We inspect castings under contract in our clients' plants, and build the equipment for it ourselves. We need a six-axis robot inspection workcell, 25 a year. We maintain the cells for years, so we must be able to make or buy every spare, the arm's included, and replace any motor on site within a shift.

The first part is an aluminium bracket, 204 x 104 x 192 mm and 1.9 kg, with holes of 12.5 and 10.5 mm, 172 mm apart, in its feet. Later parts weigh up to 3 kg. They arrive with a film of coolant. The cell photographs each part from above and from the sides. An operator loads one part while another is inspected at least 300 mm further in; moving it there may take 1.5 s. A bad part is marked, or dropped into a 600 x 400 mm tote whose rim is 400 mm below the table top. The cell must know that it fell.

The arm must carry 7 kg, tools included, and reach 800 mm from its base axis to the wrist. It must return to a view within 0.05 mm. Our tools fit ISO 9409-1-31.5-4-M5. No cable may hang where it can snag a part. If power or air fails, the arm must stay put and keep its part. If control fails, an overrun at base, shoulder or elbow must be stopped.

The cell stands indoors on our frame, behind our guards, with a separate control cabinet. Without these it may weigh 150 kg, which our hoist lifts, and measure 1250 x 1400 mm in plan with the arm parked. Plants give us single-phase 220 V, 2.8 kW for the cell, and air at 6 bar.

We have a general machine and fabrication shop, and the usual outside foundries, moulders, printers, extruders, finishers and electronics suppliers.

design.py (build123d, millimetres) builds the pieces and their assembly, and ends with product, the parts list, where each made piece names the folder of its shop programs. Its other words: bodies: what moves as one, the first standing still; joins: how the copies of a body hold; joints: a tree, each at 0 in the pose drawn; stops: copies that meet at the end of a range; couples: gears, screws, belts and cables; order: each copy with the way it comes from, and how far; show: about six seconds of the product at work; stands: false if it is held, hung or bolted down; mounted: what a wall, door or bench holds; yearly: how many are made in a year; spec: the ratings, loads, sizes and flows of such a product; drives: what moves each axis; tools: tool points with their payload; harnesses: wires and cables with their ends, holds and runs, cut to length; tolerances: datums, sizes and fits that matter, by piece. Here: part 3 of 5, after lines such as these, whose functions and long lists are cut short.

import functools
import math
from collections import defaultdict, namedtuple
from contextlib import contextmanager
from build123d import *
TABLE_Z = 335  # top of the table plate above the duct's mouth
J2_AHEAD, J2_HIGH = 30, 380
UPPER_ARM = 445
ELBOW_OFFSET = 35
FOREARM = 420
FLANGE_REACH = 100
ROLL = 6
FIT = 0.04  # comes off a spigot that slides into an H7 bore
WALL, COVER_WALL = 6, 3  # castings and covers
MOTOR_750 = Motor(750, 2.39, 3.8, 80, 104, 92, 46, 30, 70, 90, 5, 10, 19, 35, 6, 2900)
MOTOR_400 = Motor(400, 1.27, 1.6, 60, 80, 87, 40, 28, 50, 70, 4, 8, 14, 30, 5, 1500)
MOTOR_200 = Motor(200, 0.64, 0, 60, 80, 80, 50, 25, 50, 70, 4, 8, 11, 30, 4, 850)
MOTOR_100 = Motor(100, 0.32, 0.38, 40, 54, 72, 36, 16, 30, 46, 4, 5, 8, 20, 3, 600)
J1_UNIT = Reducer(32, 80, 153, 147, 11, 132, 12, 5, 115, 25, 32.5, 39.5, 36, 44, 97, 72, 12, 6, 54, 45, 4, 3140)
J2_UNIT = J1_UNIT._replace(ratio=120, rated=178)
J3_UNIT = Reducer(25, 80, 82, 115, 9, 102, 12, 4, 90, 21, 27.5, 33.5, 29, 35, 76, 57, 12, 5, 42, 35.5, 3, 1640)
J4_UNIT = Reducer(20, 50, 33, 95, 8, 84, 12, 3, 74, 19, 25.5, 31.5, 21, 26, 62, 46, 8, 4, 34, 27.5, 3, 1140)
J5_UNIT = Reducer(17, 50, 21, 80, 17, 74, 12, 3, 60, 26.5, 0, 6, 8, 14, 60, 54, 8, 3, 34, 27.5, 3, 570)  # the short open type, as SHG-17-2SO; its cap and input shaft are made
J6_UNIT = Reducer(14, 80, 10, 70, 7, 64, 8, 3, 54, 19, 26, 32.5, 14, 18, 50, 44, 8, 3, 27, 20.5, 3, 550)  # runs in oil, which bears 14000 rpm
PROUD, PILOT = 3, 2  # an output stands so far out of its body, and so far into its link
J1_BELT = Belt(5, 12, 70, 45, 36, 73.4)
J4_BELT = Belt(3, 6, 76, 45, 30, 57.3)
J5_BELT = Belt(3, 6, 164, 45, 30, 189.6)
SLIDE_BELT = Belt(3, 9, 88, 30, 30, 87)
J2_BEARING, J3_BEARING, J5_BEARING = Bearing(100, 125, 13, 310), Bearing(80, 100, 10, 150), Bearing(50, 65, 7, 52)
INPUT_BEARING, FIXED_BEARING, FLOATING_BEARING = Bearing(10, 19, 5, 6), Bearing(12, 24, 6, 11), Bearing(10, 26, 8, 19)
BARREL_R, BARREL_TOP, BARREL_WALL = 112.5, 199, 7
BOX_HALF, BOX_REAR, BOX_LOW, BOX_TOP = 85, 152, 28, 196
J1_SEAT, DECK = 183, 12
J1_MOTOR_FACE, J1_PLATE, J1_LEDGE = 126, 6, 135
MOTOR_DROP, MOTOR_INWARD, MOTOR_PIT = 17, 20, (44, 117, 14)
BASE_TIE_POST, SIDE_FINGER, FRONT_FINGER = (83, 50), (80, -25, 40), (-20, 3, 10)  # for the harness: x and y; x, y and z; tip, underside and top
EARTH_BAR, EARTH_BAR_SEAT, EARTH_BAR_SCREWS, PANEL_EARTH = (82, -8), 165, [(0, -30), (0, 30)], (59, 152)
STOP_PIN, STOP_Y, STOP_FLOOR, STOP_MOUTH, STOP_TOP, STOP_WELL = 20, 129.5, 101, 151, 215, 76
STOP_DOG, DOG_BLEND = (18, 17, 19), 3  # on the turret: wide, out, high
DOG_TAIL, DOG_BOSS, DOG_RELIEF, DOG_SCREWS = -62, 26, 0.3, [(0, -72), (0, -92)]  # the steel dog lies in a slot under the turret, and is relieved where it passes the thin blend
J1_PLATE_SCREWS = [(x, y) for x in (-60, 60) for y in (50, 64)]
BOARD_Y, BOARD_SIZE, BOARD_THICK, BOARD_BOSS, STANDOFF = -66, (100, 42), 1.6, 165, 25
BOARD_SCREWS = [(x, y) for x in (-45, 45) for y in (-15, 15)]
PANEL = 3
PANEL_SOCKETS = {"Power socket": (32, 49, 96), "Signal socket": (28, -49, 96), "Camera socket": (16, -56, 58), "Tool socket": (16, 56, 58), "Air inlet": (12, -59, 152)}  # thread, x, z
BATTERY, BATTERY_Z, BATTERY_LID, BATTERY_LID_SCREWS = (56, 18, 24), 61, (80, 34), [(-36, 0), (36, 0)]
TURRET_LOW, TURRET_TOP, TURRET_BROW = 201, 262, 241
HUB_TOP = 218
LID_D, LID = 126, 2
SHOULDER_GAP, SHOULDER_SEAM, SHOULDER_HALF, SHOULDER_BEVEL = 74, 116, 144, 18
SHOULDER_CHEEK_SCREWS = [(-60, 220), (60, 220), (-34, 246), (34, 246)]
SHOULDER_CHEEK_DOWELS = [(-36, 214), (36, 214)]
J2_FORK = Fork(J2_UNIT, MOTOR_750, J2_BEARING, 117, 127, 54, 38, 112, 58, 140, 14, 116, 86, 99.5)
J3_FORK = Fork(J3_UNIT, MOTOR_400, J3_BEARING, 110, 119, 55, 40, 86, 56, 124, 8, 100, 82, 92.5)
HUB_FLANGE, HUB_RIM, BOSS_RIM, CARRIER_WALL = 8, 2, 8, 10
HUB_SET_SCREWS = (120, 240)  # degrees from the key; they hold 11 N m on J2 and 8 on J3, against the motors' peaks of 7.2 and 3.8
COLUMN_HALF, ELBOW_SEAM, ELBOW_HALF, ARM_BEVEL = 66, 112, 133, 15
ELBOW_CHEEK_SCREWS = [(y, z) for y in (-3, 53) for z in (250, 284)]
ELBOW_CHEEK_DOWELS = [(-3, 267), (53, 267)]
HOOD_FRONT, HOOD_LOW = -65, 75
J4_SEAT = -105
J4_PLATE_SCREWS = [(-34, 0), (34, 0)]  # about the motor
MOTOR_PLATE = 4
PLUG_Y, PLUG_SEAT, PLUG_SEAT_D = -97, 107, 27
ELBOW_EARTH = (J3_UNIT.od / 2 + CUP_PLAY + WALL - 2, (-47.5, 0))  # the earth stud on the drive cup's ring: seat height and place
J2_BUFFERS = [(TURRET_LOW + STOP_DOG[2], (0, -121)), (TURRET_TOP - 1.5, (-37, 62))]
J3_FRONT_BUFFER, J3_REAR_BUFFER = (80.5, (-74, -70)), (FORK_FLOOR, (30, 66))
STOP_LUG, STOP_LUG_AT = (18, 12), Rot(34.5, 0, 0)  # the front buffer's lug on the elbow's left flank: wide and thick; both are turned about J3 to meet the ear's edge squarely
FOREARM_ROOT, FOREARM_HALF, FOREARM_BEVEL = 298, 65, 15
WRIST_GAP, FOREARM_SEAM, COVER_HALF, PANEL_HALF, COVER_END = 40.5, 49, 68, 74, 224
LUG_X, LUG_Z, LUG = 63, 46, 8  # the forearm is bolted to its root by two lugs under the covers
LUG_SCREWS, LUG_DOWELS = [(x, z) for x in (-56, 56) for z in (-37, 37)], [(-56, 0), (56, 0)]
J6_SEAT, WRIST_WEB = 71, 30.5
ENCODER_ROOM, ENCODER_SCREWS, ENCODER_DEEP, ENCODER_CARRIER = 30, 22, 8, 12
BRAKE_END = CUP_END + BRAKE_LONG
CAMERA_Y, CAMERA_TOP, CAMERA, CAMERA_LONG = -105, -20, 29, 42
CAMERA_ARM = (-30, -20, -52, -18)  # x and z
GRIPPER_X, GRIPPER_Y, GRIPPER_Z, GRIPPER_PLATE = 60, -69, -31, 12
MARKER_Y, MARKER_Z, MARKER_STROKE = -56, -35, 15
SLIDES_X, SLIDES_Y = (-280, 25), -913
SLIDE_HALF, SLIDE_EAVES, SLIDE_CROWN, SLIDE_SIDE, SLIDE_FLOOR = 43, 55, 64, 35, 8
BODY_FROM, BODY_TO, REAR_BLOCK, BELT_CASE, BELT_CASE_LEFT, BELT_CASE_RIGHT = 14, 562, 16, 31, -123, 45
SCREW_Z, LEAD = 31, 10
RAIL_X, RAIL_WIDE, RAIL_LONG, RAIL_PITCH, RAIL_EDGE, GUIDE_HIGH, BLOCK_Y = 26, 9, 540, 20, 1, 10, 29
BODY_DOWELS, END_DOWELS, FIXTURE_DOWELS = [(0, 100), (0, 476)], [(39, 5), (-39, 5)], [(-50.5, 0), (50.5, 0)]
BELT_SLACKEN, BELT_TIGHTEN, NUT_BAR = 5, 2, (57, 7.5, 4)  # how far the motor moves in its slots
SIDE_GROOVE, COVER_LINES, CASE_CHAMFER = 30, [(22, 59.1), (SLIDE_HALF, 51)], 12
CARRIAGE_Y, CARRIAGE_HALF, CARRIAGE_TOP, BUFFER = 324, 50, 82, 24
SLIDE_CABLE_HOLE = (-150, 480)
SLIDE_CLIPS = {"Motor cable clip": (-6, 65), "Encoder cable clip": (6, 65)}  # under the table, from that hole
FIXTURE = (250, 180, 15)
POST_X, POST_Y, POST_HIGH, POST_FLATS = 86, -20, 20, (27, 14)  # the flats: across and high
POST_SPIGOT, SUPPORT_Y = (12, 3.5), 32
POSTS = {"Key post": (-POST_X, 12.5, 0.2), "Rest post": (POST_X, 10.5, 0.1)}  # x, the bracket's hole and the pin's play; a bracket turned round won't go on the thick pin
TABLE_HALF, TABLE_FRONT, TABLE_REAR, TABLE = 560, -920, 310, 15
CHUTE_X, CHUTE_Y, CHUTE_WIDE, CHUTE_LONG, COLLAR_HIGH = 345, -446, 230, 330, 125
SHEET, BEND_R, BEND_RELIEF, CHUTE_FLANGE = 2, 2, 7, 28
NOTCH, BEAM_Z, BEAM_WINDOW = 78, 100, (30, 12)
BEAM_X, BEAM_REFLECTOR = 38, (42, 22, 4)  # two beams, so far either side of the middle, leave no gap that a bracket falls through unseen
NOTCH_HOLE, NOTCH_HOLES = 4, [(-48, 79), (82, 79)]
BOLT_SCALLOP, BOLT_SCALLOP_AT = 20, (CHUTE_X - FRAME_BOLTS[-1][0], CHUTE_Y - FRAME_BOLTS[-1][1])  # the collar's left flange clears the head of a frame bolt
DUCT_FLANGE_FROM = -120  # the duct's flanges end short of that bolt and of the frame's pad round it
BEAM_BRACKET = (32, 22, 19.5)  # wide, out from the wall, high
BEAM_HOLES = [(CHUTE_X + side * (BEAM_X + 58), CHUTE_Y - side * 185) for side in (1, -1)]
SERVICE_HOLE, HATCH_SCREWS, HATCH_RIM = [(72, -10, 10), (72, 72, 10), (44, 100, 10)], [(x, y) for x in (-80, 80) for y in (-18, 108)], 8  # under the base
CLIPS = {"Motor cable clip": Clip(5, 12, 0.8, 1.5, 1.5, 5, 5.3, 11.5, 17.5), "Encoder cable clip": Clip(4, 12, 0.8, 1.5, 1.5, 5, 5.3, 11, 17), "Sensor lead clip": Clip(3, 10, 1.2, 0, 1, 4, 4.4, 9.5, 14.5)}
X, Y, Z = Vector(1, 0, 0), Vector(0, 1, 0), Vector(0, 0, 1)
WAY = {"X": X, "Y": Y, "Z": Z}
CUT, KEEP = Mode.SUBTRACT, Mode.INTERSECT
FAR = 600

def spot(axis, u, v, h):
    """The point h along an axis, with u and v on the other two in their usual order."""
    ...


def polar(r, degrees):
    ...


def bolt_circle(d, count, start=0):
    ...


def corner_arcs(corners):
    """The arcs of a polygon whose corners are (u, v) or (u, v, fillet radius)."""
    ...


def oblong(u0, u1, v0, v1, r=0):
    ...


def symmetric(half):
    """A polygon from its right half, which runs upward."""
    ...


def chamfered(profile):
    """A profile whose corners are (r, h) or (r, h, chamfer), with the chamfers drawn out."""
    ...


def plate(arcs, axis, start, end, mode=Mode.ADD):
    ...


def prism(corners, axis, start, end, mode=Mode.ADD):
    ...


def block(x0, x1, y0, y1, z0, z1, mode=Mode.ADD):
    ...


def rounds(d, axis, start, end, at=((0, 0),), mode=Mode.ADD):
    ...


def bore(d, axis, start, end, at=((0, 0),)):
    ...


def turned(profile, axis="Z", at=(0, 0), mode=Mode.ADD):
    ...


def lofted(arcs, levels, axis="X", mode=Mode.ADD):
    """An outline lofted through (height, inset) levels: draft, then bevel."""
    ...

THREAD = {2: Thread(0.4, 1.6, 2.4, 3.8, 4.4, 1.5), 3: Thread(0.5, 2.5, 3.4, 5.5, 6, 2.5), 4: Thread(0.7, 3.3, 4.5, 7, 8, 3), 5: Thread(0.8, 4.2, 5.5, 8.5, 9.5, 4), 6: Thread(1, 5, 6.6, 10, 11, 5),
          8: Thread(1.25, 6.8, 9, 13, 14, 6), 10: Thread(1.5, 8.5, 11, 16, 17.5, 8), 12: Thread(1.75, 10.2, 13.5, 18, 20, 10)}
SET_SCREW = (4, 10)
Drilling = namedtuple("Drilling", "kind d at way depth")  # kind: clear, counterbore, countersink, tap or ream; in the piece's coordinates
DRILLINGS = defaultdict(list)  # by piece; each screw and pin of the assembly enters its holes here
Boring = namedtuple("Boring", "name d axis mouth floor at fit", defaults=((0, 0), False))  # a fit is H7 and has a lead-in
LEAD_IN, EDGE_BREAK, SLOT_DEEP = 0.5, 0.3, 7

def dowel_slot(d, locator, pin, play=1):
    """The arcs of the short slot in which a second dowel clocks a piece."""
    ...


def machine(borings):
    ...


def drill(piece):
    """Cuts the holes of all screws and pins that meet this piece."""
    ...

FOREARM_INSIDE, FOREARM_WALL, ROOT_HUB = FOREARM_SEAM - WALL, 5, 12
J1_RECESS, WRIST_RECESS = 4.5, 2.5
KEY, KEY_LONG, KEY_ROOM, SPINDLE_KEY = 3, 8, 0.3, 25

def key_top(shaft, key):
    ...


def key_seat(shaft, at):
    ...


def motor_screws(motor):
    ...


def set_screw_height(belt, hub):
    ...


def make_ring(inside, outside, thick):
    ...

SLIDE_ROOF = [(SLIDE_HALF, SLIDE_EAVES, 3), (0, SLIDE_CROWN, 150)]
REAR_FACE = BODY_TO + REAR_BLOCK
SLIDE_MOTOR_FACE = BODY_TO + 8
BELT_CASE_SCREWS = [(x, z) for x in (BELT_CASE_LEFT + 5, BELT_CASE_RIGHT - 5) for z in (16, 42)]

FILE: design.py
BODY_SECTION = symmetric([(SLIDE_HALF, 0, 1), (SLIDE_HALF, SIDE_GROOVE - 1), (SLIDE_HALF - 1, SIDE_GROOVE), (SLIDE_HALF, SIDE_GROOVE + 1), (SLIDE_HALF, SLIDE_SIDE, 1), (37.5, SLIDE_SIDE, 1),
                          (37.5, SLIDE_FLOOR - 0.5, 1), (32, SLIDE_FLOOR - 0.5), (32, SLIDE_FLOOR + RAIL_EDGE)])
BODY_SLOT, END_SLOT, FIXTURE_SLOT = dowel_slot(5, *BODY_DOWELS), dowel_slot(3, *END_DOWELS, 0.5), dowel_slot(5, *FIXTURE_DOWELS)
COVER_SECTION = symmetric([(0, SLIDE_CROWN - 3, 147), (35, SLIDE_EAVES - 1.3, 1), (35, 48, 1), (SLIDE_HALF, 48, 1), *SLIDE_ROOF])
CAP_OUTLINE = symmetric([(SLIDE_HALF, 0.5, 1), *SLIDE_ROOF])
CAP_BORES = [Boring("bearing seat", FLOATING_BEARING.od, "Y", BODY_FROM, 3, (0, SCREW_Z), True)]
BLOCK_OUTLINE, MOTOR_STEP = oblong(BELT_CASE_LEFT, BELT_CASE_RIGHT, 0.5, SLIDE_CROWN, 4), MOTOR_200.side / 2 + BELT_SLACKEN + 1 - SLIDE_BELT.centres
CLAMPED = 0.4  # the bearing pair stands so far proud of its seat, under the retainer
FIXED_SEAT = REAR_FACE - 2 * FIXED_BEARING.wide + CLAMPED
BLOCK_BORES = [Boring("bearing seat", FIXED_BEARING.od, "Y", REAR_FACE, FIXED_SEAT, (0, SCREW_Z), True), Boring("way for the screw", 21, "Y", FIXED_SEAT, BODY_TO - 0.5, (0, SCREW_Z))]
MOTOR_SLOTS = [[(x + shift - SLIDE_BELT.centres, z + SCREW_Z, d / 2) for shift in (-BELT_TIGHTEN, BELT_SLACKEN)]
               for x, z, d in [(0, 0, MOTOR_200.pilot + 0.2), *((*at, THREAD[MOTOR_200.screw].clear) for at in motor_screws(MOTOR_200))]]
CARRIAGE_STEPS = [(15.5, 12), (37, SLIDE_FLOOR + GUIDE_HIGH), (56, 37)]  # half width and underside of nut boss, saddle and wings
CARRIAGE_GAP, CARRIAGE_DECK, SCREW_WAY = 45, 47, 18
CARRIAGE_BORES = [Boring("nut seat", 28.2, "Y", CARRIAGE_HALF, CARRIAGE_HALF - 48, (0, SCREW_Z), True)]
NUT_SCREWS = [polar(19, a) for a in (30, 150, 210, 330)]
FIXTURE_OUTLINE = chamfered(oblong(-FIXTURE[0] / 2, FIXTURE[0] / 2, -FIXTURE[1] / 2, FIXTURE[1] / 2, 4))
FIXTURE_BORES = [Boring("post seat", POST_SPIGOT[0], "Z", FIXTURE[2], FIXTURE[2] - POST_SPIGOT[1] - 0.5, (x, POST_Y), True) for x, _, _ in POSTS.values()]


def make_slide_body():
    with BuildPart() as body:
        prism(BODY_SECTION, "Y", BODY_FROM, BODY_TO)
        for side in (-1, 1):  # each rail is pushed against the milled edge of its seat
            block(side * (RAIL_X - RAIL_WIDE / 2), side * 33, 0, FAR, SLIDE_FLOOR, FAR, CUT)
        plate(BODY_SLOT, "Z", 0, FAR, CUT)
        drill("Slide body")
    return body.part


def make_slide_cover():
    with BuildPart() as cover:
        prism(COVER_SECTION, "Y", BODY_FROM, BODY_TO)
        bore(1.4, "Y", BODY_FROM, BODY_TO, symmetric(COVER_LINES))
        drill("Slide cover")
    return cover.part


def make_front_cap():
    with BuildPart() as cap:
        prism(CAP_OUTLINE, "Y", 0, BODY_FROM)
        machine(CAP_BORES)
        plate(END_SLOT, "Y", BODY_FROM, BODY_FROM - 6, CUT)
        drill("Front cap")
    return cap.part


def make_bearing_block():
    with BuildPart() as rear:
        prism(BLOCK_OUTLINE, "Y", BODY_TO, REAR_FACE)
        block(-FAR, MOTOR_STEP, BODY_TO, SLIDE_MOTOR_FACE, 0, FAR, CUT)
        machine(BLOCK_BORES)
        plate(END_SLOT, "Y", BODY_TO, BODY_TO + 6, CUT)
        for slot in MOTOR_SLOTS:
            plate(slot, "Y", SLIDE_MOTOR_FACE, REAR_FACE, CUT)
        drill("Bearing block")
    return rear.part


def make_bearing_retainer():
    with BuildPart() as retainer:
        add(make_ring(20.5, 42, 2))
        drill("Bearing retainer")
    return retainer.part


def make_nut_bar():
    with BuildPart() as bar:
        prism(oblong(-NUT_BAR[0] / 2, NUT_BAR[0] / 2, -NUT_BAR[1] / 2, NUT_BAR[1] / 2, 2), "Z", 0, NUT_BAR[2])
        drill("Nut bar")
    return bar.part


def make_belt_case():
    left, right, low, high = BELT_CASE_LEFT, BELT_CASE_RIGHT, 0.5, SLIDE_CROWN
    outline = corner_arcs([(x, z, 4) for x, z in chamfered([(left, low), (right, low, CASE_CHAMFER), (right, high, CASE_CHAMFER), (left, high)])])
    with BuildPart() as case:
        plate(outline, "Y", REAR_FACE, REAR_FACE + BELT_CASE)
        chamfer(case.faces().sort_by(Axis.Y)[-1].edges(), 1.5)
        lofted(outline, [(REAR_FACE, COVER_WALL), (REAR_FACE + BELT_CASE - COVER_WALL, COVER_WALL)], "Y", CUT)
        block(left + 4, MOTOR_STEP, REAR_FACE, REAR_FACE + NUT_BAR[2] + 1, low + 1.7, high - COVER_WALL - 1, CUT)  # room for the lower nut bar
        rounds(9, "Y", REAR_FACE, REAR_FACE + BELT_CASE - 2, BELT_CASE_SCREWS)
        drill("Belt case")
    return case.part


def make_carriage():
    with BuildPart() as carriage:
        for half, underside in CARRIAGE_STEPS:
            block(-half, half, -CARRIAGE_HALF, CARRIAGE_HALF, underside, CARRIAGE_TOP)
        block(-CARRIAGE_GAP, CARRIAGE_GAP, -FAR, FAR, CARRIAGE_DECK, FAR, CUT)
        machine(CARRIAGE_BORES)
        drill("Carriage")
    return carriage.part


def make_ball_screw():
    """z = 0 is the shoulder at the fixed bearings; the drive end points along +z."""
    thread = FIXED_SEAT - BODY_FROM + 1
    with BuildPart() as screw:
        turned([(0, 38), (4.99, 38, 0.5), (4.99, 20.3), (6, 20.3), (6, 0), (8, 0), (8, -thread + 1), (6.5, -thread), (5, -thread), (5, -thread - 9, 0.5), (0, -thread - 9)])
        key_seat(10, SPINDLE_KEY)
    return screw.part


def make_spindle_nut():
    with BuildPart() as nut:
        add(make_ring(12, 16.5, 7))
        prism(bolt_circle(17 / math.cos(math.pi / 6), 6), "Z", 2.5, 7)
        bore(12, "Z", 0, 7)
    return nut.part


def make_ball_nut():
    with BuildPart() as nut:
        turned([(8.05, -47), (14, -47, 0.5), (14, 0), (24, 0), (24, 10), (8.05, 10)])
        block(-FAR, FAR, -20, 20, -FAR, FAR, KEEP)
        bore(5.5, "Z", 0, 10, NUT_SCREWS)
    return nut.part


def rail_section(play):
    w = RAIL_WIDE / 2 + play
    return symmetric([(w, -play), (w, 3), (w - 1, 3.8), (w - 1, 4.4), (w, 5.2), (w, 6.5 + play)])

RAIL_HOLES = [(0, y) for y in range(RAIL_PITCH // 2 - RAIL_LONG // 2, RAIL_LONG // 2, RAIL_PITCH)]


def make_guide_rail():
    with BuildPart() as rail:
        prism(rail_section(0), "Y", -RAIL_LONG / 2, RAIL_LONG / 2)
        bore(3.5, "Z", 0, 7, RAIL_HOLES)
        bore(6, "Z", 3, 7, RAIL_HOLES)
    return rail.part


def make_guide_block():
    with BuildPart() as guide:
        block(-10, 10, -20, 20, 2, GUIDE_HIGH)
        prism(rail_section(0.05), "Y", -20, 20, CUT)
        drill("Guide block")
    return guide.part


def make_limit_sensor():
    with BuildPart() as sensor:
        prism([(-16, 13), (16, 13), (16, 24), (8, 24), (8, SLIDE_SIDE, 1), (-8, SLIDE_SIDE, 1), (-8, 24), (-16, 24)], "X", SLIDE_HALF, SLIDE_HALF + 7)
        drill("Limit sensor")
    return sensor.part


def make_fixture_plate():
    with BuildPart() as fixture:
        prism(FIXTURE_OUTLINE, "Z", 0, FIXTURE[2])
        machine(FIXTURE_BORES)
        plate(FIXTURE_SLOT, "Z", 0, SLOT_DEEP, CUT)
        drill("Fixture plate")
    return fixture.part


BRACKET_HIGH, BRACKET_FOOT, BRACKET_RING = 166, 20, (30, 50)
BRACKET_BOSSES = [(-42, 26, 26), (24, 50, 8), (42, 44, 8)]  # x, y and height over the roof


def make_sample_bracket():
    """The part under inspection; z = 0 under its feet."""
    low, high = BRACKET_RING
    with BuildPart() as bracket:
        prism(oblong(-54, 54, low, BRACKET_HIGH, 4), "Y", -18, 60)
        prism(symmetric([(0, low), (44, low), (68, 0), (102, 0), (102, BRACKET_FOOT), (72, BRACKET_FOOT, 4), (54, high + 20), (0, high + 20)]), "Y", -18, 20)
        for y, reach in ((-18, 102), (-3, 76), (12, 88)):  # gussets
            prism(symmetric([(0, high), (54, high), (70, BRACKET_FOOT - 1), (reach, BRACKET_FOOT - 1), (56, BRACKET_HIGH - 5), (0, BRACKET_HIGH - 5)]), "Y", y, y + 8)
        for y in (30, 52):  # ribs
            block(-60, 60, y, y + 8, low + 5, BRACKET_HIGH - 5)
        prism(oblong(-45, 45, high - 8, BRACKET_HIGH - 10, 5), "Y", -FAR, FAR, CUT)
        for side in (-1, 1):  # ribs inside the walls
            for z in (82, 97):
                block(side * 42, side * 46, -14, 56, z, z + 4)
            block(side * 41, side * 46, 34, 40, high - 9, 84)
        for y in (-6, 14, 34):  # grooves across the roof
            block(-FAR, FAR, y, y + 2, BRACKET_HIGH - 1, FAR, CUT)
        bore(4, "Z", BRACKET_HIGH - 6, FAR, [(-30, 2), (-8, 26), (10, 22), (-22, 48)])
        x, y, tall = BRACKET_BOSSES[0]
        prism([(y - 30, BRACKET_HIGH - 2), (y, BRACKET_HIGH - 2), (y, BRACKET_HIGH + tall - 2), (y - 22, BRACKET_HIGH + tall - 2, 4)], "X", x - 4, x + 4)  # web of the tall boss
        rounds(88, "Z", low, high)
        bore(58, "Z", 0, high)
        for x, y, tall in BRACKET_BOSSES:
            rounds(18 + tall / 3, "Z", BRACKET_HIGH - 5, BRACKET_HIGH + tall, [(x, y)])
            bore(6, "Z", BRACKET_HIGH + tall - 10, FAR, [(x, y)])
        for x, hole, _ in POSTS.values():
            bore(hole, "Z", 0, BRACKET_FOOT + 4, [(x, 0)])
        bore(5, "Z", *BRACKET_RING, bolt_circle(73, 2, 135))
    return bracket.part


# ================================================================ table and chute
def limit_cable_hole(x, y):
    return x + SLIDE_HALF + 4, SLIDES_Y + y - 36


@functools.cache
def table_blank():
    with BuildPart() as table:
        block(-TABLE_HALF, TABLE_HALF, TABLE_FRONT, TABLE_REAR, -TABLE, 0)
        chamfer(table.edges().filter_by(Axis.Z), 6)
        wide, long = CHUTE_WIDE / 2 - SHEET, CHUTE_LONG / 2 - SHEET
        prism(oblong(CHUTE_X - wide, CHUTE_X + wide, CHUTE_Y - long, CHUTE_Y + long, 3), "Z", -TABLE, 0, CUT)
        prism(oblong(-72, 72, 202, 262, 26), "Z", -TABLE, 0, CUT)  # the arm's cables
        prism(symmetric(SERVICE_HOLE), "Z", -TABLE, 0, CUT)
        bore(55, "Z", -TABLE, 0, [(-357, 234), (357, 234)])
        bore(20, "Z", -TABLE, 0, BEAM_HOLES)
        bore(30, "Z", -TABLE, 0, [(x + SLIDE_CABLE_HOLE[0], SLIDES_Y + SLIDE_CABLE_HOLE[1]) for x in SLIDES_X])
    return table.part


def make_table_plate():
    with BuildPart() as table:
        add(table_blank())
        drill("Table plate")
    return table.part


def make_cable_bush():
    with BuildPart() as bush:
        turned([(13, -TABLE, 0.8), (14.8, -TABLE, 0.4), (14.8, 0), (17, 0), (17, 1.5, 0.5), (13, 1.5, 0.8)])
    return bush.part


def make_service_hatch():
    (left, front), *_, (right, rear) = HATCH_SCREWS
    with BuildPart() as hatch:
        prism(oblong(left - HATCH_RIM, right + HATCH_RIM, front - HATCH_RIM, rear + HATCH_RIM, HATCH_RIM), "Z", 0, SHEET)
        drill("Service hatch")
    return hatch.part


def clip_height(clip):
    """Of the cable's middle over the face that the clip is screwed to."""
    return clip.d / 2 + clip.liner + clip.thick


def make_clip_band(clip):
    """The cable runs along y, and the screw stands on +x."""
    high, bend, leg = clip_height(clip), clip.bend + clip.thick / 2, 1.5 * clip.thick + 0.2
    r = high - clip.thick / 2
    fall = math.degrees(math.asin((high - leg - bend) / (r + bend)))
    root = polar(r + bend, fall)[0]
    with BuildPart() as band:
        with BuildLine(Plane.XZ) as path:
            Line((clip.end, clip.thick / 2), (0, clip.thick / 2))
            CenterArc((0, high), r, -90, -270 - fall)
            CenterArc((root, leg + bend), bend, 180 - fall, 90 + fall)
            Line((root, leg), (clip.end, leg))
        with BuildSketch(Plane((clip.end, 0, clip.thick / 2), x_dir=Y, z_dir=-X)):
            Rectangle(clip.wide, clip.thick)
        sweep(path=path.line)
        bore(clip.hole, "Z", 0, high, [(clip.reach, 0)])
        fillet(band.edges().filter_by(Axis.Z).group_by(Axis.X)[-1], 0.4 * clip.wide)
    return band.part


def make_clip_liner(clip):
    lip = 0.8
    with BuildPart() as liner:
        with BuildSketch(Plane.YZ) as channel:  # it grips the band's edges
            with Locations((0, (clip.thick + clip.liner - lip) / 2)):
                Rectangle(clip.wide + 3 * lip, clip.thick + clip.liner + lip)
            with Locations((0, clip.thick / 2)):
                Rectangle(clip.wide + 0.1, clip.thick + 0.1, mode=CUT)
            with Locations((0, -0.5)):
                Rectangle(clip.wide - 4, 1.2, mode=CUT)
        extrude(amount=clip.d / 2 + 1)
        revolve(channel.sketch, Axis((0, 0, clip_height(clip)), Y), 270)
        split(bisect_by=Plane.XY)
    return liner.part


def angle_section(corner, leg_u, leg_v):
    """A bent angle of sheet; the corner is its outside one, and the legs are signed lengths."""
    (u, v), du, dv = corner, math.copysign(SHEET, leg_u), math.copysign(SHEET, leg_v)
    return [(u, v, BEND_R + SHEET), (u + leg_u, v), (u + leg_u, v + dv), (u + du, v + dv, BEND_R), (u + du, v + leg_v), (u, v + leg_v)]


def chute_half(piece, high, window=False, notch=False, flange_from=None):
    """A side wall with its flange, and the end wall bent from it; its cut edges are broken, but for those that stand on the table."""
    x, y, bend = CHUTE_WIDE / 2, CHUTE_LONG / 2, BEND_R + SHEET
    with BuildPart() as half:
        prism(angle_section((x, -y), SHEET - CHUTE_WIDE, CHUTE_LONG), "Z", bend, high)
        block(SHEET - x, x - BEND_RELIEF, -y, SHEET - y, 0, bend)
        prism(angle_section((x - SHEET, 0), CHUTE_FLANGE + SHEET, 2 * bend), "Y", flange_from or BEND_RELIEF - y, y)
        if flange_from:
            block(x - SHEET, x, BEND_RELIEF - y, flange_from - bend, 0, bend)
        if window:
            for at in (-BEAM_X, BEAM_X):
                block(at - BEAM_WINDOW[0] / 2, at + BEAM_WINDOW[0] / 2, -FAR, 0, BEAM_Z - BEAM_WINDOW[1] / 2, BEAM_Z + BEAM_WINDOW[1] / 2, CUT)
        if notch:
            prism(oblong(-NOTCH / 2, NOTCH / 2, high - NOTCH, FAR, 3), "X", 0, FAR, CUT)
            bore(NOTCH_HOLE, "X", 0, FAR, NOTCH_HOLES)
            bore(BOLT_SCALLOP, "Z", 0, SHEET, [BOLT_SCALLOP_AT])
        cut_faces = half.faces().filter_by(lambda face: face.area < SHEET / 2 * sum(edge.length for edge in face.edges()))
        free = cut_faces.filter_by(lambda face: face.center().Z > 2 * bend or face.center().X > x + bend)
        chamfer(free.edges().filter_by(lambda edge: edge.length > SHEET + EDGE_BREAK), EDGE_BREAK)
        drill(piece)
    return half.part


def make_collar_half():
    return chute_half("Collar half", COLLAR_HIGH, window=True)


def make_notched_collar_half():
    return chute_half("Notched collar half", COLLAR_HIGH, window=True, notch=True)


def make_duct_half():
    return chute_half("Duct half", TABLE_Z - TABLE, flange_from=DUCT_FLANGE_FROM)


def make_beam_bracket():
    """The origin lies on the beam, on the end wall's outside."""
    wide, out, high = BEAM_BRACKET
    with BuildPart() as bracket:
        prism(angle_section((0, 5.5), -out, high), "X", -wide / 2, wide / 2)
        drill("Beam bracket")
    return bracket.part


def make_junction_box():
    with BuildPart() as box:
        prism(oblong(-45, 45, -30, 30, 4), "Z", -25, 0)
        drill("Junction box")
    return box.part


def make_beam_reflector():
    """The origin lies on the beam, on the end wall's outside; it covers the window."""
    wide, high, thick = BEAM_REFLECTOR
    with BuildPart() as reflector:
        prism(oblong(-wide / 2, wide / 2, -high / 2, high / 2, 2), "Y", -thick, 0)
    return reflector.part


def make_beam_sensor():
    with BuildPart() as sensor:
        prism(oblong(-15.5, 15.5, -21, -1, 2), "Z", -5.5, 5.5)
        rounds(8, "Y", -1, 0.5)
        drill("Beam sensor")
    return sensor.part


# ================================================================ the pieces
PIECES = {}
ARM_PAINT, ANODISED = "#c6c6e0 paint", "anodised aluminium"


def made(material, finish, *names, **more):
    for name in names:
        PIECES[name] = {"folder": name.lower().replace(" ", "_"), "material": material, "finish": finish, **more}


def bought(name, what, material, finish, grams, *threads):
    PIECES[name] = {"bought": what, "material": material, "finish": finish, "grams": round(grams, 1), "threads": list(threads)}


def thread_on(male, d, pitch, start, end):
    return {"male": male, "d": d, "pitch": pitch, "from": [0, 0, start], "to": [0, 0, end]}


made("aluminium A356", ARM_PAINT, "Base", "Shoulder", "Shoulder cheek", "Upper arm", "Elbow cheek", "Elbow", "Forearm root", "Forearm", "Wrist")
made("PA12", ARM_PAINT, "Left shoulder cover", "Right shoulder cover", "Left elbow cover", "Right elbow cover", "Elbow hood", "Left forearm cover", "Right forearm cover")
made("aluminium 5052-H32", ARM_PAINT, "Connector plate", "Battery lid", "Turret lid", "Column lid")
made("aluminium 6061-T6", ARM_PAINT, "Nose cap", "J2 drive cup", "J3 drive cup", "J2 trunnion", "J3 trunnion")
made("aluminium 6061-T6", ANODISED, "J6 cable tube", "J1 pulley", "Wrist pulley", "J2 bearing carrier", "J3 bearing carrier", "J5 bearing carrier", "J5 trunnion", "J5 input cap", "Encoder carrier", "Tool plate", "Gripper plate", "Camera arm", "Camera bridge", "Light holder", "Finger", "Bearing block", "Carriage")
made("steel C45", "blackened steel", "J2 motor hub", "J3 motor hub", "J5 input shaft", "J6 rotor shaft")
made("aluminium 6061-T6", "aluminium", "J6 drive cup")  # bare, so that its earth screw earths the wrist
made("stainless steel 303", "stainless steel", "Tool flange", "Rest post", "Key post")
made("mild steel S235", "zinc steel", "J1 motor plate", "J4 motor plate", "Wrist motor plate", "Bearing retainer", "Nut bar")
made("structural steel S355", "blackened steel", "J1 stop pin")
made("steel C45", ARM_PAINT, "J1 stop dog")
made("rubber NBR", "black rubber", "Finger pad")
made("acetal (POM)", "white plastic", "J1 cable tube", "J4 cable tube", "Flange bush")
made("FR4", "green plastic", "Battery board")
made("aluminium 6063-T6", "#77747c anodised aluminium", "Slide body")
made("aluminium 6063-T6", "#dcdcdc anodised aluminium", "Slide cover")
made("aluminium 6061-T6", "#555555 anodised aluminium", "Front cap", "Fixture plate")
made("PA12", "#b4b8b8 paint", "Belt case")
made("aluminium 6061-T6", "#b9c2c4 paint", "Table plate")
made("stainless steel 304", "stainless steel", "Collar half", "Notched collar half", "Duct half", "Beam bracket", "Service hatch")

for servo in (MOTOR_750, MOTOR_400, MOTOR_200, MOTOR_100):
    label = f"AC servo motor 200 V {servo.watts} W, {servo.torque} N m, 6000 rpm, with absolute encoder" + (f" and 24 V brake {servo.brake} N m" if servo.brake else "")
    bought(f"Servo motor {servo.watts} W", label, "aluminium", "black paint" if servo.brake else "white paint", 0.75 * servo.grams)
    bought(f"Servo rotor {servo.watts} W", label, "steel", "bright steel", 0.25 * servo.grams)
UNITS = {"J1": J1_UNIT, "J2": J2_UNIT, "J3": J3_UNIT, "J4": J4_UNIT, "J5": J5_UNIT, "J6": J6_UNIT}
for axis_name, gear_unit in UNITS.items():
    kind = "open unit with crossed roller bearing and O-rings" if gear_unit is J5_UNIT else "sealed unit with crossed roller bearing"
    label = f"strain wave reducer size {gear_unit.size}, {gear_unit.ratio} to 1, {gear_unit.rated} N m, {kind}, bore {gear_unit.bore}"
    for unit_part, share in (("housing", 0.62), ("output", 0.28), ("input", 0.1)):
        bought(f"{axis_name} reducer {unit_part}", label, "alloy steel", "grey steel", share * gear_unit.grams)
BELTS = {"J1": J1_BELT, "J4": J4_BELT, "J5": J5_BELT, "Slide": SLIDE_BELT}
for axis_name, band in BELTS.items():
    bought(f"{axis_name} belt", f"timing belt HTD {band.pitch}M, {band.width} wide, {band.pitch * band.teeth} long", "rubber", "black rubber", band.pitch ** 2 * band.teeth * band.width / 1400)
PULLEYS = {"J1 motor pulley": (J1_BELT, 19, 6, 0), "Small pulley": (J4_BELT, 8, 3, 0), "Slide motor pulley": (SLIDE_BELT, 11, 4, 5), "Spindle pulley": (SLIDE_BELT, 10, 3, 5)}  # belt, bore, key, hub
for pulley_name, (band, shaft_d, key_wide, hub_long) in PULLEYS.items():
    label = f"timing pulley HTD {band.pitch}M, {band.driver} teeth, {band.width} mm belt, bore {shaft_d}, keyway and set screw"
    grub = {"d": 3, "pitch": 0.5, "from": [key_top(shaft_d, key_wide), 0, set_screw_height(band, hub_long)], "to": [key_top(shaft_d, key_wide) + 3, 0, set_screw_height(band, hub_long)]}
    bought(pulley_name, label, "aluminium", "aluminium", 100 if band.pitch == 5 else 20, {"male": False, **grub})
    bought(f"{pulley_name} set screw", label, "steel", "black steel", 0.2, {"male": True, **grub})
BEARINGS = {"J2 bearing": J2_BEARING, "J3 bearing": J3_BEARING, "J5 bearing": J5_BEARING, "Input bearing": INPUT_BEARING, "Fixed bearing": FIXED_BEARING, "Floating bearing": FLOATING_BEARING}
for bearing_name, race in BEARINGS.items():
    label = f"{'angular contact' if race is FIXED_BEARING else 'sealed deep groove'} ball bearing {race.bore} x {race.od} x {race.wide}"  # C3 play where both rings are pressed
    bought(f"{bearing_name} outer ring", label, "bearing steel", "bright steel", 0.6 * race.grams)
    bought(f"{bearing_name} inner ring", label, "bearing steel", "bright steel", 0.4 * race.grams)
for socket_name, label in {"Power socket": "circular panel socket M32, 37 pins, 250 V 10 A", "Signal socket": "circular panel socket M28, 26 pins", "Camera socket": "M12 X-coded gigabit Ethernet panel socket",
                           "Tool socket": "M12 A-coded panel socket, 4 pins", "Air inlet": "push-in bulkhead union, 6 mm to 2 mm hose"}.items():
    socket_d = PANEL_SOCKETS[socket_name][0]
    bought(socket_name, f"{label}, rear mounting", "brass", "nickel", socket_d ** 2 / 12, thread_on(True, socket_d, 1.5, -PANEL, 7))
for socket_d in sorted({row[0] for row in PANEL_SOCKETS.values()}):
    bought(f"Socket nut M{socket_d}", f"lock nut M{socket_d} x 1.5 for panel sockets", "brass", "nickel", socket_d / 3, thread_on(False, socket_d, 1.5, 0, 4))
label = "frameless servo motor 50 x 17, 200 V 100 W, 0.25 N m, 10000 rpm: potted stator with keyway and 600 V leads, and magnet ring"
bought("J6 stator", label, "steel", "black paint", 105)
bought("J6 rotor", label, "steel", "bright steel", 18)
label = "spring-applied holding brake 42 x 14, 24 V 5 W, 0.35 N m, with leads"
bought("J6 brake", label, "steel", "zinc steel", 100)
bought("J6 brake disc", label, "steel", "grey steel", 8)
bought("J6 encoder", "magnetic multi-turn absolute encoder, reading head 30 mm, 5 V, RS-485, with solder pads", "plastic", "green plastic", 6)
bought("J6 code ring", "magnetised code ring 13 x 26 x 3", "steel", "black steel", 7)
label = "capsule slip ring with one air passage, 25 mm: gigabit Ethernet with screen, and three rings 24 V 2 A, 300 rpm, with leads"
bought("Slip ring", label, "aluminium", "black paint", 45)
bought("Slip ring rotor", label, "brass", "nickel", 15)
bought("Generator pin", "spring pin ISO 8752 3 x 14", "spring steel", "black steel", 0.6)
bought("Stator pin", "spring pin ISO 8752 2 x 4", "spring steel", "black steel", 0.1)
bought("Trunnion bar", "spring pin ISO 8752 4 x 50", "spring steel", "black steel", 3)
bought("Motor plate spacer", "spacer 3.2 x 8 x 6", "steel", "zinc steel", 2)
bought("Parallel key", "parallel key DIN 6885 A 3 x 3 x 8", "steel", "bright steel", 0.5)
bought("Board standoff", "hexagon standoff M3 x 25, male and female", "brass", "nickel", 5, thread_on(True, 3, 0.5, 0, -6))
bought("Tie post", "round standoff 8 x 30, stud M4", "steel", "zinc steel", 12, thread_on(True, 4, 0.7, 0, -6))
bought("Short tie post", "round standoff 8 x 15, stud M4", "steel", "zinc steel", 6, thread_on(True, 4, 0.7, 0, -6))
bought("Earth bar", "earth terminal bar, six screw terminals for 0.75 to 6 mm2", "brass", "brass", 42)
PIECES["Earth nut"] = {"bought": "ISO4032 M4"}
bought("Earth stud", "earthing stud M4 with nut and toothed washer", "brass", "brass", 2, thread_on(True, 4, 0.7, 0, -6))
bought("Wrist earth screw", "earthing screw M3 with captive toothed washer", "steel", "zinc steel", 1, thread_on(True, 3, 0.5, 0, -4))
PIECES["Clinch nut"] = {"bought": "CLINCH M3"}
bought("Overrun buffer", "polyurethane buffer 15 x 10, 90 Shore A, stud M4", "rubber", "light grey rubber", 4, thread_on(True, 4, 0.7, 0, -6))
bought("Tall overrun buffer", "polyurethane buffer 15 x 15, 90 Shore A, stud M4", "rubber", "light grey rubber", 5, thread_on(True, 4, 0.7, 0, -6))
bought("Slide buffer", "rubber buffer 10 x 24, stud M4", "rubber", "black rubber", 4, thread_on(True, 4, 0.7, 0, -6))
bought("Elbow plug", "blanking plug M10, head 25", "aluminium", ARM_PAINT, 9, thread_on(True, 10, 1.5, 0, -10))
bought("Rest button", "rest button 14 x 3, stud M5", "steel", "bright steel", 5, thread_on(True, 5, 0.8, 0, -8))
bought("Support pin", "hardened fixture support 16 x 50, stud M8", "steel", "black steel", 82, thread_on(True, 8, 1.25, 0, -10))
bought("Encoder battery", "encoder backup battery pack, primary lithium 3.6 V 2.4 Ah, with lead and plug", "plastic", "black plastic", 28)
bought("Camera", "machine vision camera, 12 megapixels, gigabit Ethernet with PoE 3 W, C-mount", "aluminium", "dark grey paint", 90, thread_on(False, 25.4, 0.794, -CAMERA_LONG, 6 - CAMERA_LONG))
bought("Lens", "machine vision lens 25 mm, C-mount", "aluminium", "#45455a paint", 150, thread_on(True, 25.4, 0.794, 0, 4))
bought("Ring light", "LED ring light 176 mm, 24 V 15 W", "aluminium", "#8c8c8c paint", 520)
for gripper_part, share in (("Gripper body", 480), ("Gripper jaw", 170), ("Gripper pinion", 6)):
    bought(gripper_part, "wide parallel gripper: air cylinder with two pistons, bore 16, stroke 30 each, jaws linked by rack and pinion", "aluminium", "#b4b4b4 anodised aluminium", share)
label = "compact air cylinder bore 12, stroke 15, spring return"
bought("Marker cylinder", label, "aluminium", "aluminium", 40)
bought("Marker rod", label, "steel", "bright steel", 10, thread_on(True, 4, 0.7, 14, 20))
bought("Ink stamp", "self-inking dot stamp 12 mm, M4", "plastic", "grey plastic", 3, thread_on(False, 4, 0.7, 14, 22))
bought("Valve block", "IO-Link valve block 24 V: a bistable 5/2 valve behind a check valve, a 3/2 valve and one switched output", "aluminium", "light grey plastic", 90)
label = "ball screw and nut 16 x 10, thread 553 long, 10.8 kN"
bought("Ball screw", label, "bearing steel", "bright steel", 850, thread_on(True, 12, 1, 12, 20))
bought("Ball nut", label, "bearing steel", "bright steel", 250)
bought("Spindle nut", "precision lock nut M12 x 1", "steel", "black steel", 6, thread_on(False, 12, 1, 0, 7))
label = f"profile rail and carriage miniature 9, long, {RAIL_LONG} long, 2.55 kN"
bought("Guide rail", label, "bearing steel", "ground steel", 205)
bought("Guide block", label, "bearing steel", "ground steel", 26)
PIECES["Set screw"] = {"bought": "ISO4026 M{}x{}".format(*SET_SCREW)}
PIECES["Lid screw"] = {"bought": "ISO10642 M3x8"}
PIECES["Carrier screw"] = {"bought": "ISO7380 M3x8"}
PIECES["Motor plate screw"] = {"bought": "ISO7380 M3x16"}
PIECES["Input cap screw"] = {"bought": "ISO7380 M3x25"}  # its low head lies under the belt
PIECES["Sample bracket"] = {"bought": "the customer's cast bracket, which the cell inspects", "material": "aluminium", "finish": "#968e62 paint", "grams": 1900, "prop": True}  # supplied by the customer, not bought
bought("Limit sensor", "inductive limit and home sensor, factor 1, range 4 mm, 24 V PNP, with lead", "plastic", "light grey plastic", 12)  # sees the aluminium carriage at 2 mm
bought("Cable bush", "flanged nylon cable bush for a 30 mm hole, 15 long", "plastic", "grey plastic", 4)
for clip_name in SLIDE_CLIPS:
    label = f"P-clip {CLIPS[clip_name].d} mm, band 12 wide, rubber-lined steel, M5"
    bought(clip_name, label, "zinc steel", "zinc steel", 4)
    bought(f"{clip_name} liner", label, "rubber", "black rubber", 0.6)
bought("Sensor lead clip", "nylon P-clip 3 mm, 10 wide, M4, black", "PA6", "black plastic", 0.5)
bought("Junction box", "sensor junction box, six inputs 24 V, spring terminals, with trunk cable", "plastic", "grey plastic", 120)
bought("Beam sensor", "polarised retroreflective photoelectric sensor, 24 V PNP, with lead", "plastic", "dark grey plastic", 20)  # a bare casting doesn't pass for the reflector
bought("Beam reflector", "prismatic reflector 42 x 22 x 4 for polarised sensors", "plastic", "light grey plastic", 4)

# ================================================================ assembly: each copy with its place and body, in the order of fitting
PLACES, BODIES, BODY_OF, JOINS = defaultdict(list), defaultdict(list, frame=[]), {}, []
JOINTS, COUPLES, DRIVES, STOPS, MOTORS = [], [], [], [], {}
BENCHES = [[]]  # the steps of the product, and of each group that is being built aside


def facing(frame, origin, way, across=None):
    return frame * Plane(origin, x_dir=across or (Y if abs(Vector(way).X) else X), z_dir=way).location


def point(frame, *at):
    return [round(v, 4) for v in (frame * Pos(*at)).position]


def heading(frame, way=Z):
    return [round(v, 6) for v in (frame * Pos(way)).position - frame.position]


def where(copy):
    piece, _, number = copy.rpartition("-")
    return PLACES[piece][int(number) - 1]


def place(piece, body, at):
    PLACES[piece].append(at)
    copy = f"{piece}-{len(PLACES[piece])}"
    BODIES[body].append(copy)
    BODY_OF[copy] = body
    return copy


def step(copies, way=None, travel=250, **more):
    BENCHES[-1].append({"put": list(copies), **({"from": list(way), "travel": travel} if way else {}), **more})


def fit(piece, body, at, way=None, travel=250, **more):
    copy = place(piece, body, at)
    step([copy], way, travel, **more)
    return copy


@contextmanager
def built_aside(name, way=None, travel=300, **more):
    BENCHES.append([])
    yield
    steps = BENCHES.pop()
    BENCHES[-1].append({"group": name, "steps": steps})
    step([f"@{name}"], way, travel, **more)


def enter_hole(copy, kind, d, seat, start, depth):
    """Enters a hole that begins `start` under a screw's or pin's seat."""
    local = where(copy).inverse() * seat
    hole = Drilling(kind, d, tuple(round(v, 3) + 0.0 for v in point(local, 0, 0, -start)), tuple(round(v, 4) + 0.0 for v in heading(local, -Z)), round(depth, 3))
    holes = DRILLINGS[copy.rpartition("-")[0]]
    if hole not in holes:
        holes.append(hole)


def seats(frame, way, h, at):
    """Places on a face: way is "+X", "-Y" and so on, toward the fitter."""
    return [facing(frame, spot(way[1], u, v, h), WAY[way[1]] * int(way[0] + "1")) for u, v in at]


def screws(size, length, places, grip, through, into, sunk=0, piece=None, spot_d=None, **more):
    """Screws, or another piece with a stud. `through` names the copies that get clearance holes; `sunk` is the counterbore's depth in the first."""
    thread = THREAD[size]
    if not piece:
        piece = f"Screw M{size}x{length}"
        PIECES[piece] = {"bought": f"ISO4762 M{size}x{length}"}
    for seat in places:
        for copy in through:
            enter_hole(copy, "clear", thread.clear, seat, 0, grip)
        if sunk:
            enter_hole((through or [into])[0], "counterbore", spot_d or thread.counterbore, seat, -sunk, sunk)
        enter_hole(into, "tap", size, seat, grip, length - grip + 2 * thread.pitch)
    copies = [place(piece, BODY_OF[into], seat) for seat in places]
    step(copies, None if "path" in more else heading(places[0]), **more)
    return copies


def countersunk(places, grip, through, into):
    screws(3, 8, places, grip, [through], into, piece="Lid screw")
    for seat in places:
        enter_hole(through, "countersink", 6.72, seat, 0, 1.7)


def set_screws(places, deep, into):
    """Their tips bear on a shaft that lies `deep` under the holes' mouths."""
    for seat in places:
        enter_hole(into, "tap", SET_SCREW[0], seat, 0, deep + 1)
        fit("Set screw", BODY_OF[into], seat * Pos(0, 0, SET_SCREW[1] - deep), heading(seat))


def p_clip(piece, frame, at, toward, table):
    """A clip under the table; its screw lies `toward` from the cable."""
    clip, seat = CLIPS[piece], facing(frame, (*at, -TABLE), -Z, toward)
    parts = [place(name, "frame", seat) for name in (piece, f"{piece} liner") if name in PIECES]
    step(parts, -Z)
    grip = 2 * clip.thick + 0.2
    screws(clip.screw, 10, seats(seat, "+Z", grip, [(clip.reach, 0)]), grip, [], table)


def dowels(d, length, places, tight):
    """Pins pressed half their length into a copy; the piece that goes over them calls dowel_holes."""
    piece = f"Dowel {d}x{length}"
    PIECES[piece] = {"bought": f"ISO2338 {d}x{length}"}
    copies = [place(piece, BODY_OF[tight], seat * Pos(0, 0, -length / 2)) for seat in places]
    for seat in places:
        enter_hole(tight, "ream", d, seat, 0, length / 2 + 1)
    JOINS.extend([copy, tight, "press"] for copy in copies)
    step(copies, heading(places[0]))


def dowel_holes(d, length, places, copy):
    for seat in places:
        enter_hole(copy, "ream", d, seat * Rot(180, 0, 0), 0, length / 2 + 1)


def hinge(name, on, moves, frame, limits=None):
    JOINTS.append({"name": name, "type": "hinge", "on": on, "moves": moves, "at": point(frame, 0, 0, 0), "axis": heading(frame), **({"range": limits} if limits else {})})


def reducer(axis, frame, on, moves, housing_moves=False, input_later=False):
    """A reducer's housing, output and input; the input is a body that follows the axis."""
    housing_body, output_body = (moves, on) if housing_moves else (on, moves)
    copies = [place(f"{axis} reducer {part}", body, frame) for part, body in (("housing", housing_body), ("output", output_body), ("input", f"{axis} input"))]
    step(copies[:2] if input_later else copies)
    hinge(f"{axis} input", housing_body, f"{axis} input", frame * Rot(180, 0, 0))
    same_way = Vector(*heading(frame)).dot(Vector(*next(joint["axis"] for joint in JOINTS if joint["name"] == axis))) > 0
    COUPLES.append({"follows": f"{axis} input", "drive": axis, "ratio": UNITS[axis].ratio * (1 if same_way != housing_moves else -1), "between": [copies[2], copies[0 if housing_moves else 1]], "unit": True})
    return copies


def flange_seats(unit, frame, from_input=False):
    return seats(frame, "-Z" if from_input else "+Z", 0 if from_input else unit.flange, bolt_circle(unit.circle, unit.count, 180 / unit.count))


def reducer_pulley(piece, unit, frame, shaft, seat, length):
    """The frame's x points away from the motor."""
    at = frame * Pos(0, 0, -unit.tail) * Rot(180, 0, 0)
    pulley = fit(piece, BODY_OF[shaft], at, heading(at))
    screws(unit.in_screw, length, seats(at, "+Z", seat, bolt_circle(unit.in_circle, 6)), seat, [pulley], shaft, sunk=5)
    return pulley


def servo_motor(name, motor, frame, body, rotor_body, turn=0, sockets=0):
    copies = place(f"Servo motor {motor.watts} W", body, frame * Rot(0, 0, sockets)), place(f"Servo rotor {motor.watts} W", rotor_body, frame * Rot(0, 0, turn))
    MOTORS[name] = (motor, where(copies[0]), *copies)
    return copies


def keyed_pulley(piece, body, at, way):
    copies = [place(piece, body, at), place(f"{piece} set screw", body, at)]
    step(copies, way)
    return copies[0]


def belt_motor(axis, motor, frame, body, plate_piece, thick, pulley_piece, belt_height, turn, sockets=0):
    """A motor on its slotted plate, with its pulley; turn points the key away from the driven pulley."""
    case, rotor = servo_motor(axis, motor, frame, body, f"{axis} rotor", turn, sockets)
    step([case, rotor])
    mount = fit(plate_piece, body, frame, heading(frame))
    screws(motor.screw, 2 * math.ceil((motor.flange + thick) / 2), seats(frame, "-Z", -motor.flange, motor_screws(motor)), motor.flange, [], mount)
    hinge(f"{axis} rotor", body, f"{axis} rotor", frame)
    return mount, keyed_pulley(pulley_piece, f"{axis} rotor", frame * Pos(0, 0, belt_height) * Rot(0, 0, turn), heading(frame))


def lay_belt(kind, body, driver, driven):
    belt = fit(f"{kind} belt", body, where(driver) * Pos(-BELTS[kind].centres, 0, 0), in_place="wound")  # an endless belt, slipped on while its motor is slid inward
    COUPLES.append({"follows": BODY_OF[driver], "drive": BODY_OF[driven], "between": [driver, driven], "belt": belt})


def ball_bearing(piece, at, housing, shaft_body, way):
    """Returns the outer and the inner ring."""
    rings = place(f"{piece} outer ring", housing, at), place(f"{piece} inner ring", shaft_body, at)
    step(rings, way)
    return rings


def press(*pairs):
    JOINS.extend([a, b, "press"] for a, b in pairs)


def fork_joint(axis, fork, frame, fixed, piece, moves, cup_screw, trunnion_screw, buffer=None):
    """A link with its drive and trunnion, bolted to the left ear of the link before. Returns the link and its bearing's carrier."""
    unit, motor, seat = fork.unit, fork.motor, fork.output - fork.unit.above
    drive, motor_at = facing(frame, (-seat, 0, 0), -X, Z), facing(frame, (-fork.motor_face, 0, 0), -X, Z)
    with built_aside(f"{piece} with drive", X):
        link = fit(piece, moves, frame)
        if buffer:
            stud("Overrun buffer", *buffer, link)
        with built_aside(f"{axis} drive", -X):
            housing, output, shaft = reducer(axis, drive, BODY_OF[fixed], moves, housing_moves=True)
            hub_at = drive * Pos(0, 0, -unit.tail)
            hub = fit(f"{axis} motor hub", f"{axis} input", hub_at, X)
            screws(unit.in_screw, 10, seats(hub_at, "-Z", 2 - HUB_FLANGE, bolt_circle(unit.in_circle, 6, 30)), HUB_FLANGE - 2, [hub], shaft, sunk=2)
            cup = fit(f"{axis} drive cup", moves, drive, X)
            case, rotor = servo_motor(axis, motor, motor_at, moves, f"{axis} input")
            step([case, rotor], X)
            screws(motor.screw, 2 * motor.flange, seats(motor_at, "-Z", -motor.flange, motor_screws(motor)), motor.flange, [], cup)
            rim = unit.in_d / 2 + HUB_RIM  # the shaft has found its own depth in the hub, and is locked there through holes in the cup: no thrust reaches the bearings
            mouths = [facing(hub_at * Rot(0, 0, turn), (rim, 0, -HUB_FLANGE / 2), X) for turn in HUB_SET_SCREWS]
            for mouth in mouths:
                enter_hole(cup, "clear", THREAD[SET_SCREW[0]].clear, mouth, rim - fork.spigot / 2, (fork.spigot - motor.pilot) / 2 + 1)
            set_screws(mouths, rim - motor.shaft / 2 + 0.01, hub)
        screws(unit.screw, cup_screw, flange_seats(unit, drive), unit.flange + seat - fork.cup_seat, [cup], link)
        trunnion_at = facing(frame, (fork.seat, 0, 0), X)
        trunnion = fit(f"{axis} trunnion", moves, trunnion_at, X)
        grip = fork.flange - 4
        screws(4, trunnion_screw, seats(trunnion_at, "+Z", grip, bolt_circle(fork.flange_d - 12, 8, 22.5)), grip, [trunnion], link, sunk=4)
        outer, inner = ball_bearing(f"{axis} bearing", facing(frame, (fork.journal, 0, 0), X), BODY_OF[fixed], moves, X)
        press((inner, trunnion))
    web = fork.web - fork.output
    screws(unit.out_screw, 20 if web > 9 else 16, seats(frame, "-X", -fork.web, bolt_circle(unit.out_circle, unit.out_count)), web, [fixed], output)
    carrier = fit(f"{axis} bearing carrier", BODY_OF[fixed], facing(frame, (fork.carrier_seat, 0, 0), X), X)
    JOINS.append([outer, carrier, "glue"])  # slow retaining compound, which sets once the carrier is clamped
    return link, carrier


def clamp_carrier(fork, carrier, cheek):
    """The carrier has found its place on the bearing, in line with the reducer; it is tightened there after the cheek."""
    screws(4, 16, seats(where(carrier), "+Z", WALL, bolt_circle(fork.bearing.od + CARRIER_WALL, 8, 22.5)), WALL, [cheek], carrier, sunk=2.5)


def stud(piece, frame, way, h, at, into, spot_d=0):
    """A post, buffer or earth stud with an M4 thread; spot_d is that of its spot face."""
    screws(4, 6, seats(frame, way, h, [at]), 0, [], into, sunk=3 if spot_d else 0, spot_d=spot_d, piece=piece)


ARM = Pos(0, 0, TABLE_Z)
UPPER = ARM * Pos(0, -J2_AHEAD, J2_HIGH)
ELBOW = UPPER * Pos(0, 0, UPPER_ARM)
WRIST = ELBOW * Pos(0, -FOREARM, ELBOW_OFFSET) * Rot(0, -ROLL, 0)
HAND = WRIST * Pos(0, -FLANGE_REACH, 0)
J6_MOTOR_AT = facing(WRIST, (0, -J6_SEAT, 0), Y)
SLIP_RING_AT = J6_MOTOR_AT * Pos(0, 0, BRAKE_END + ENCODER_CARRIER)
PANEL_AT = facing(ARM, (0, BOX_REAR + PANEL, 0), -Y)
BOARD_AT = facing(ARM, (0, BOARD_Y, BOARD_BOSS - STANDOFF), -Z)
BATTERY_AT = PANEL_AT * Pos(0, BATTERY_Z, 0)
EARTH_BAR_AT = facing(ARM, (*EARTH_BAR, EARTH_BAR_SEAT), -Z)
GRIPPER_AT = HAND * Pos(0, GRIPPER_Y, GRIPPER_Z)
MARKER_AT = facing(HAND, (CAMERA_ARM[1], MARKER_Y, MARKER_Z), -X)
CHUTE = ARM * Pos(CHUTE_X, CHUTE_Y, 0)
JUNCTION_AT = ARM * Pos(-20, -650, -TABLE)

hinge("J1", "frame", "shoulder", ARM * Pos(0, 0, J1_SEAT + J1_UNIT.flange), [-170, 170])
hinge("J2", "shoulder", "upper arm", facing(UPPER, (0, 0, 0), X), [-100, 135])  # the bare arm's; in the cell the controller keeps the arm off slides and table
hinge("J3", "upper arm", "elbow", facing(ELBOW, (0, 0, 0), X), [-194, 63])
hinge("J4", "elbow", "forearm", facing(WRIST, (0, FOREARM_ROOT, 0), -Y), [-190 - ROLL, 190 - ROLL])
hinge("J5", "forearm", "wrist", facing(WRIST, (0, 0, 0), X), [-120, 120])  # the bare arm's; the controller stops it at 105 with the ring light toward the forearm, and at 92 with the gripper's fingers
hinge("J6", "wrist", "hand", facing(WRIST, (0, -J6_SEAT - J6_UNIT.flange, 0), -Y), [-360, 360])

def assemble_base():
    base = fit("Base", "frame", ARM)
    belt_z = J1_SEAT - J1_UNIT.tail + J1_RECESS - J1_BELT.width / 2 - 1
    drive = facing(ARM, (0, 0, J1_SEAT), Z, -Y)
    with built_aside("J1 drive", Z):
        housing, output, shaft = reducer("J1", drive, "frame", "shoulder")
        driven = reducer_pulley("J1 pulley", J1_UNIT, drive, shaft, 5, 10)
    screws(5, 20, flange_seats(J1_UNIT, drive), J1_UNIT.flange, [], base)
    stop = fit("J1 stop pin", "frame", ARM * Pos(0, STOP_Y, 0), Z)
    open_holes("Base", STOP_PIN, "+Z", STOP_MOUTH, STOP_MOUTH - STOP_FLOOR, [(0, STOP_Y)], "ream")
    open_holes("Base", 8, "+Z", STOP_FLOOR, BARREL_WALL, [(0, STOP_Y)])  # a bent pin is pushed out from below
    set_screws(seats(where(stop), "+Y", BOX_REAR - STOP_Y, [(0, (STOP_FLOOR + STOP_MOUTH) / 2)]), BOX_REAR - STOP_Y - (STOP_PIN - FIT) / 2, base)
    for side in (1, -1):
        stud("Tie post", ARM, "-Z", J1_LEDGE + 2, (side * BASE_TIE_POST[0], BASE_TIE_POST[1]), base, 14)
    with built_aside("J1 motor", path=[[0, 0, -MOTOR_DROP], [0, -MOTOR_INWARD, 0], [0, 0, -250]]):
        mount, driver = belt_motor("J1", MOTOR_750, ARM * Pos(0, J1_BELT.centres, J1_MOTOR_FACE), "frame", "J1 motor plate", J1_PLATE, "J1 motor pulley", belt_z - J1_MOTOR_FACE, 90)
        lay_belt("J1", "frame", driver, driven)  # the reducer's pulley has no flange, and the loop is lifted onto it
    for seat in seats(ARM, "-Z", J1_MOTOR_FACE + J1_PLATE, J1_PLATE_SCREWS):
        enter_hole(base, "counterbore", 14, seat, -3, 3)
    screws(5, 16, seats(ARM, "-Z", J1_MOTOR_FACE, J1_PLATE_SCREWS), J1_PLATE, [], base)
    bar = fit("Earth bar", "frame", EARTH_BAR_AT, path=[[0, 0, -70], [-30, 0, 0], [0, 0, -150]])
    for seat in seats(EARTH_BAR_AT, "+Z", 0, EARTH_BAR_SCREWS):
        enter_hole(base, "counterbore", 14, seat, -3, 3)
    screws(4, 16, seats(EARTH_BAR_AT, "+Z", 9, EARTH_BAR_SCREWS), 9, [bar], base)
    posts = screws(3, 6, seats(BOARD_AT, "+Z", -STANDOFF, BOARD_SCREWS), 0, [], base, sunk=3, spot_d=14, piece="Board standoff")
    fit("Battery board", "frame", BOARD_AT, path=[[0, 0, -60], [0, 71, 0], [0, 0, -150]])
    for post, seat in zip(posts, seats(BOARD_AT, "+Z", BOARD_THICK, BOARD_SCREWS)):
        screws(3, 8, [seat], BOARD_THICK, [], post)
    fit("J1 cable tube", "shoulder", drive * Pos(0, 0, J1_UNIT.above), Z)
    with built_aside("Shoulder with dog", Z):
        shoulder = fit("Shoulder", "shoulder", ARM)
        dog = fit("J1 stop dog", "shoulder", ARM, -Z)
        screws(6, 25, seats(ARM, "-Z", TURRET_LOW + 6.5, DOG_SCREWS), STOP_DOG[2] - 6.5, [dog], shoulder, sunk=6.5)
    screws(6, 20, seats(ARM, "+Z", HUB_TOP, bolt_circle(J1_UNIT.out_circle, 12)), HUB_TOP - J1_SEAT - J1_UNIT.above, [shoulder], output, sunk=3)
    lid = fit("Turret lid", "shoulder", ARM * Pos(0, 0, TURRET_TOP - LID), Z)
    countersunk(seats(ARM, "+Z", TURRET_TOP, bolt_circle(LID_D - 12, 4, 45)), LID, lid, shoulder)
    stud("Overrun buffer", ARM, "+Z", *J2_BUFFERS[0], dog)
    enter_hole(shoulder, "counterbore", 16, where("Overrun buffer-1"), -2 * DOG_BLEND, 2 * DOG_BLEND)
    stud("Overrun buffer", ARM, "+Z", *J2_BUFFERS[1], shoulder, 16)
    return base, shoulder


def assemble_upper_arm(shoulder):
    arm, carrier = fork_joint("J2", J2_FORK, UPPER, shoulder, "Upper arm", "upper arm", 60, 20)
    pins = seats(ARM, "+X", SHOULDER_GAP, SHOULDER_CHEEK_DOWELS)
    dowels(5, 12, pins, shoulder)
    cheek = fit("Shoulder cheek", "shoulder", ARM, X)
    dowel_holes(5, 12, pins[:1], cheek)
    screws(6, 20, seats(ARM, "+X", SHOULDER_GAP + 7, SHOULDER_CHEEK_SCREWS), 7, [cheek], shoulder, sunk=35)
    clamp_carrier(J2_FORK, carrier, cheek)
    stud("Tie post", ARM, "+X", SHOULDER_GAP + 6.5, (15, 272), cheek, 11)
    stud("Earth stud", ARM, "+X", SHOULDER_GAP + 6.5, (-25, 281), cheek, 20)
    return arm, cheek


def assemble_elbow(arm):
    stud("Tall overrun buffer", UPPER, "+Z", *J3_REAR_BUFFER, arm)
    elbow, carrier = fork_joint("J3", J3_FORK, ELBOW, arm, "Elbow", "elbow", 50, 12, buffer=(ELBOW * STOP_LUG_AT, "-Z", *J3_FRONT_BUFFER))
    pins = seats(UPPER, "+X", COLUMN_HALF, ELBOW_CHEEK_DOWELS)
    dowels(5, 12, pins, arm)
    cheek = fit("Elbow cheek", "upper arm", UPPER, X)
    dowel_holes(5, 12, pins[:1], cheek)
    screws(5, 16, seats(UPPER, "+X", COLUMN_HALF + 7, ELBOW_CHEEK_SCREWS), 7, [cheek], arm, sunk=39)
    clamp_carrier(J3_FORK, carrier, cheek)
    stud("Tie post", UPPER, "+X", COLUMN_HALF + 6.5, (36, 335), cheek, 11)
    stud("Earth stud", UPPER, "+X", COLUMN_HALF + 6.5, (-5, 340), cheek, 20)
    stud("Earth stud", ELBOW, "+Z", *ELBOW_EARTH, elbow, 14)
    drive = facing(ELBOW, (0, J4_SEAT, ELBOW_OFFSET), -Y, -Z)
    with built_aside("J4 drive", -Y):
        housing, output, shaft = reducer("J4", drive, "elbow", "forearm")
        driven = reducer_pulley("Wrist pulley", J4_UNIT, drive, shaft, 3, 8)
    screws(3, 16, flange_seats(J4_UNIT, drive), J4_UNIT.flange, [], elbow)
    fit("J4 cable tube", "forearm", drive * Pos(0, 0, J4_UNIT.above), -Y)
    face = HOOD_FRONT + MOTOR_PLATE
    belt_y = J4_SEAT + J4_UNIT.tail + J4_BELT.width / 2 + 1 - WRIST_RECESS
    motor_at = facing(ELBOW, (0, face, ELBOW_OFFSET + J4_BELT.centres), -Y)
    with built_aside("J4 motor", path=[[0, 25, 0], [0, 0, 200]]):
        mount, driver = belt_motor("J4", MOTOR_100, motor_at, "elbow", "J4 motor plate", MOTOR_PLATE, "Small pulley", face - belt_y, 90)
    screws(4, 12, seats(motor_at, "-Z", 0, J4_PLATE_SCREWS), MOTOR_PLATE, [], elbow)
    lay_belt("J4", "elbow", driver, driven)
    screws(10, 10, seats(ELBOW, "+Z", PLUG_SEAT, [(0, PLUG_Y)]), 0, [], elbow, piece="Elbow plug")
    return elbow, cheek, output


def assemble_forearm(j4_output):
    root = fit("Forearm root", "forearm", WRIST, -Y)
    screws(4, 16, seats(WRIST, "-Y", FOREARM_ROOT - ROOT_HUB, bolt_circle(J4_UNIT.out_circle, J4_UNIT.out_count)), ROOT_HUB - PILOT, [root], j4_output)
    dowels(5, 12, seats(WRIST, "-Y", COVER_END, LUG_DOWELS), root)
    forearm = fit("Forearm", "forearm", WRIST, -Y)
    open_holes("Forearm", 5, "+Y", COVER_END, LUG, LUG_DOWELS[:1], "ream")
    screws(5, 16, seats(WRIST, "-Y", COVER_END - LUG, LUG_SCREWS), LUG, [forearm], root, travel=320)
    stud("Earth stud", WRIST, "-X", -FOREARM_SEAM, (162, -22), forearm)
    stud("Earth stud", WRIST, "+X", FOREARM_SEAM, (190, 28), forearm)  # for the wrist's wire
    stud("Short tie post", WRIST, "+X", FOREARM_SEAM, (170, 8.5), forearm)
    return forearm
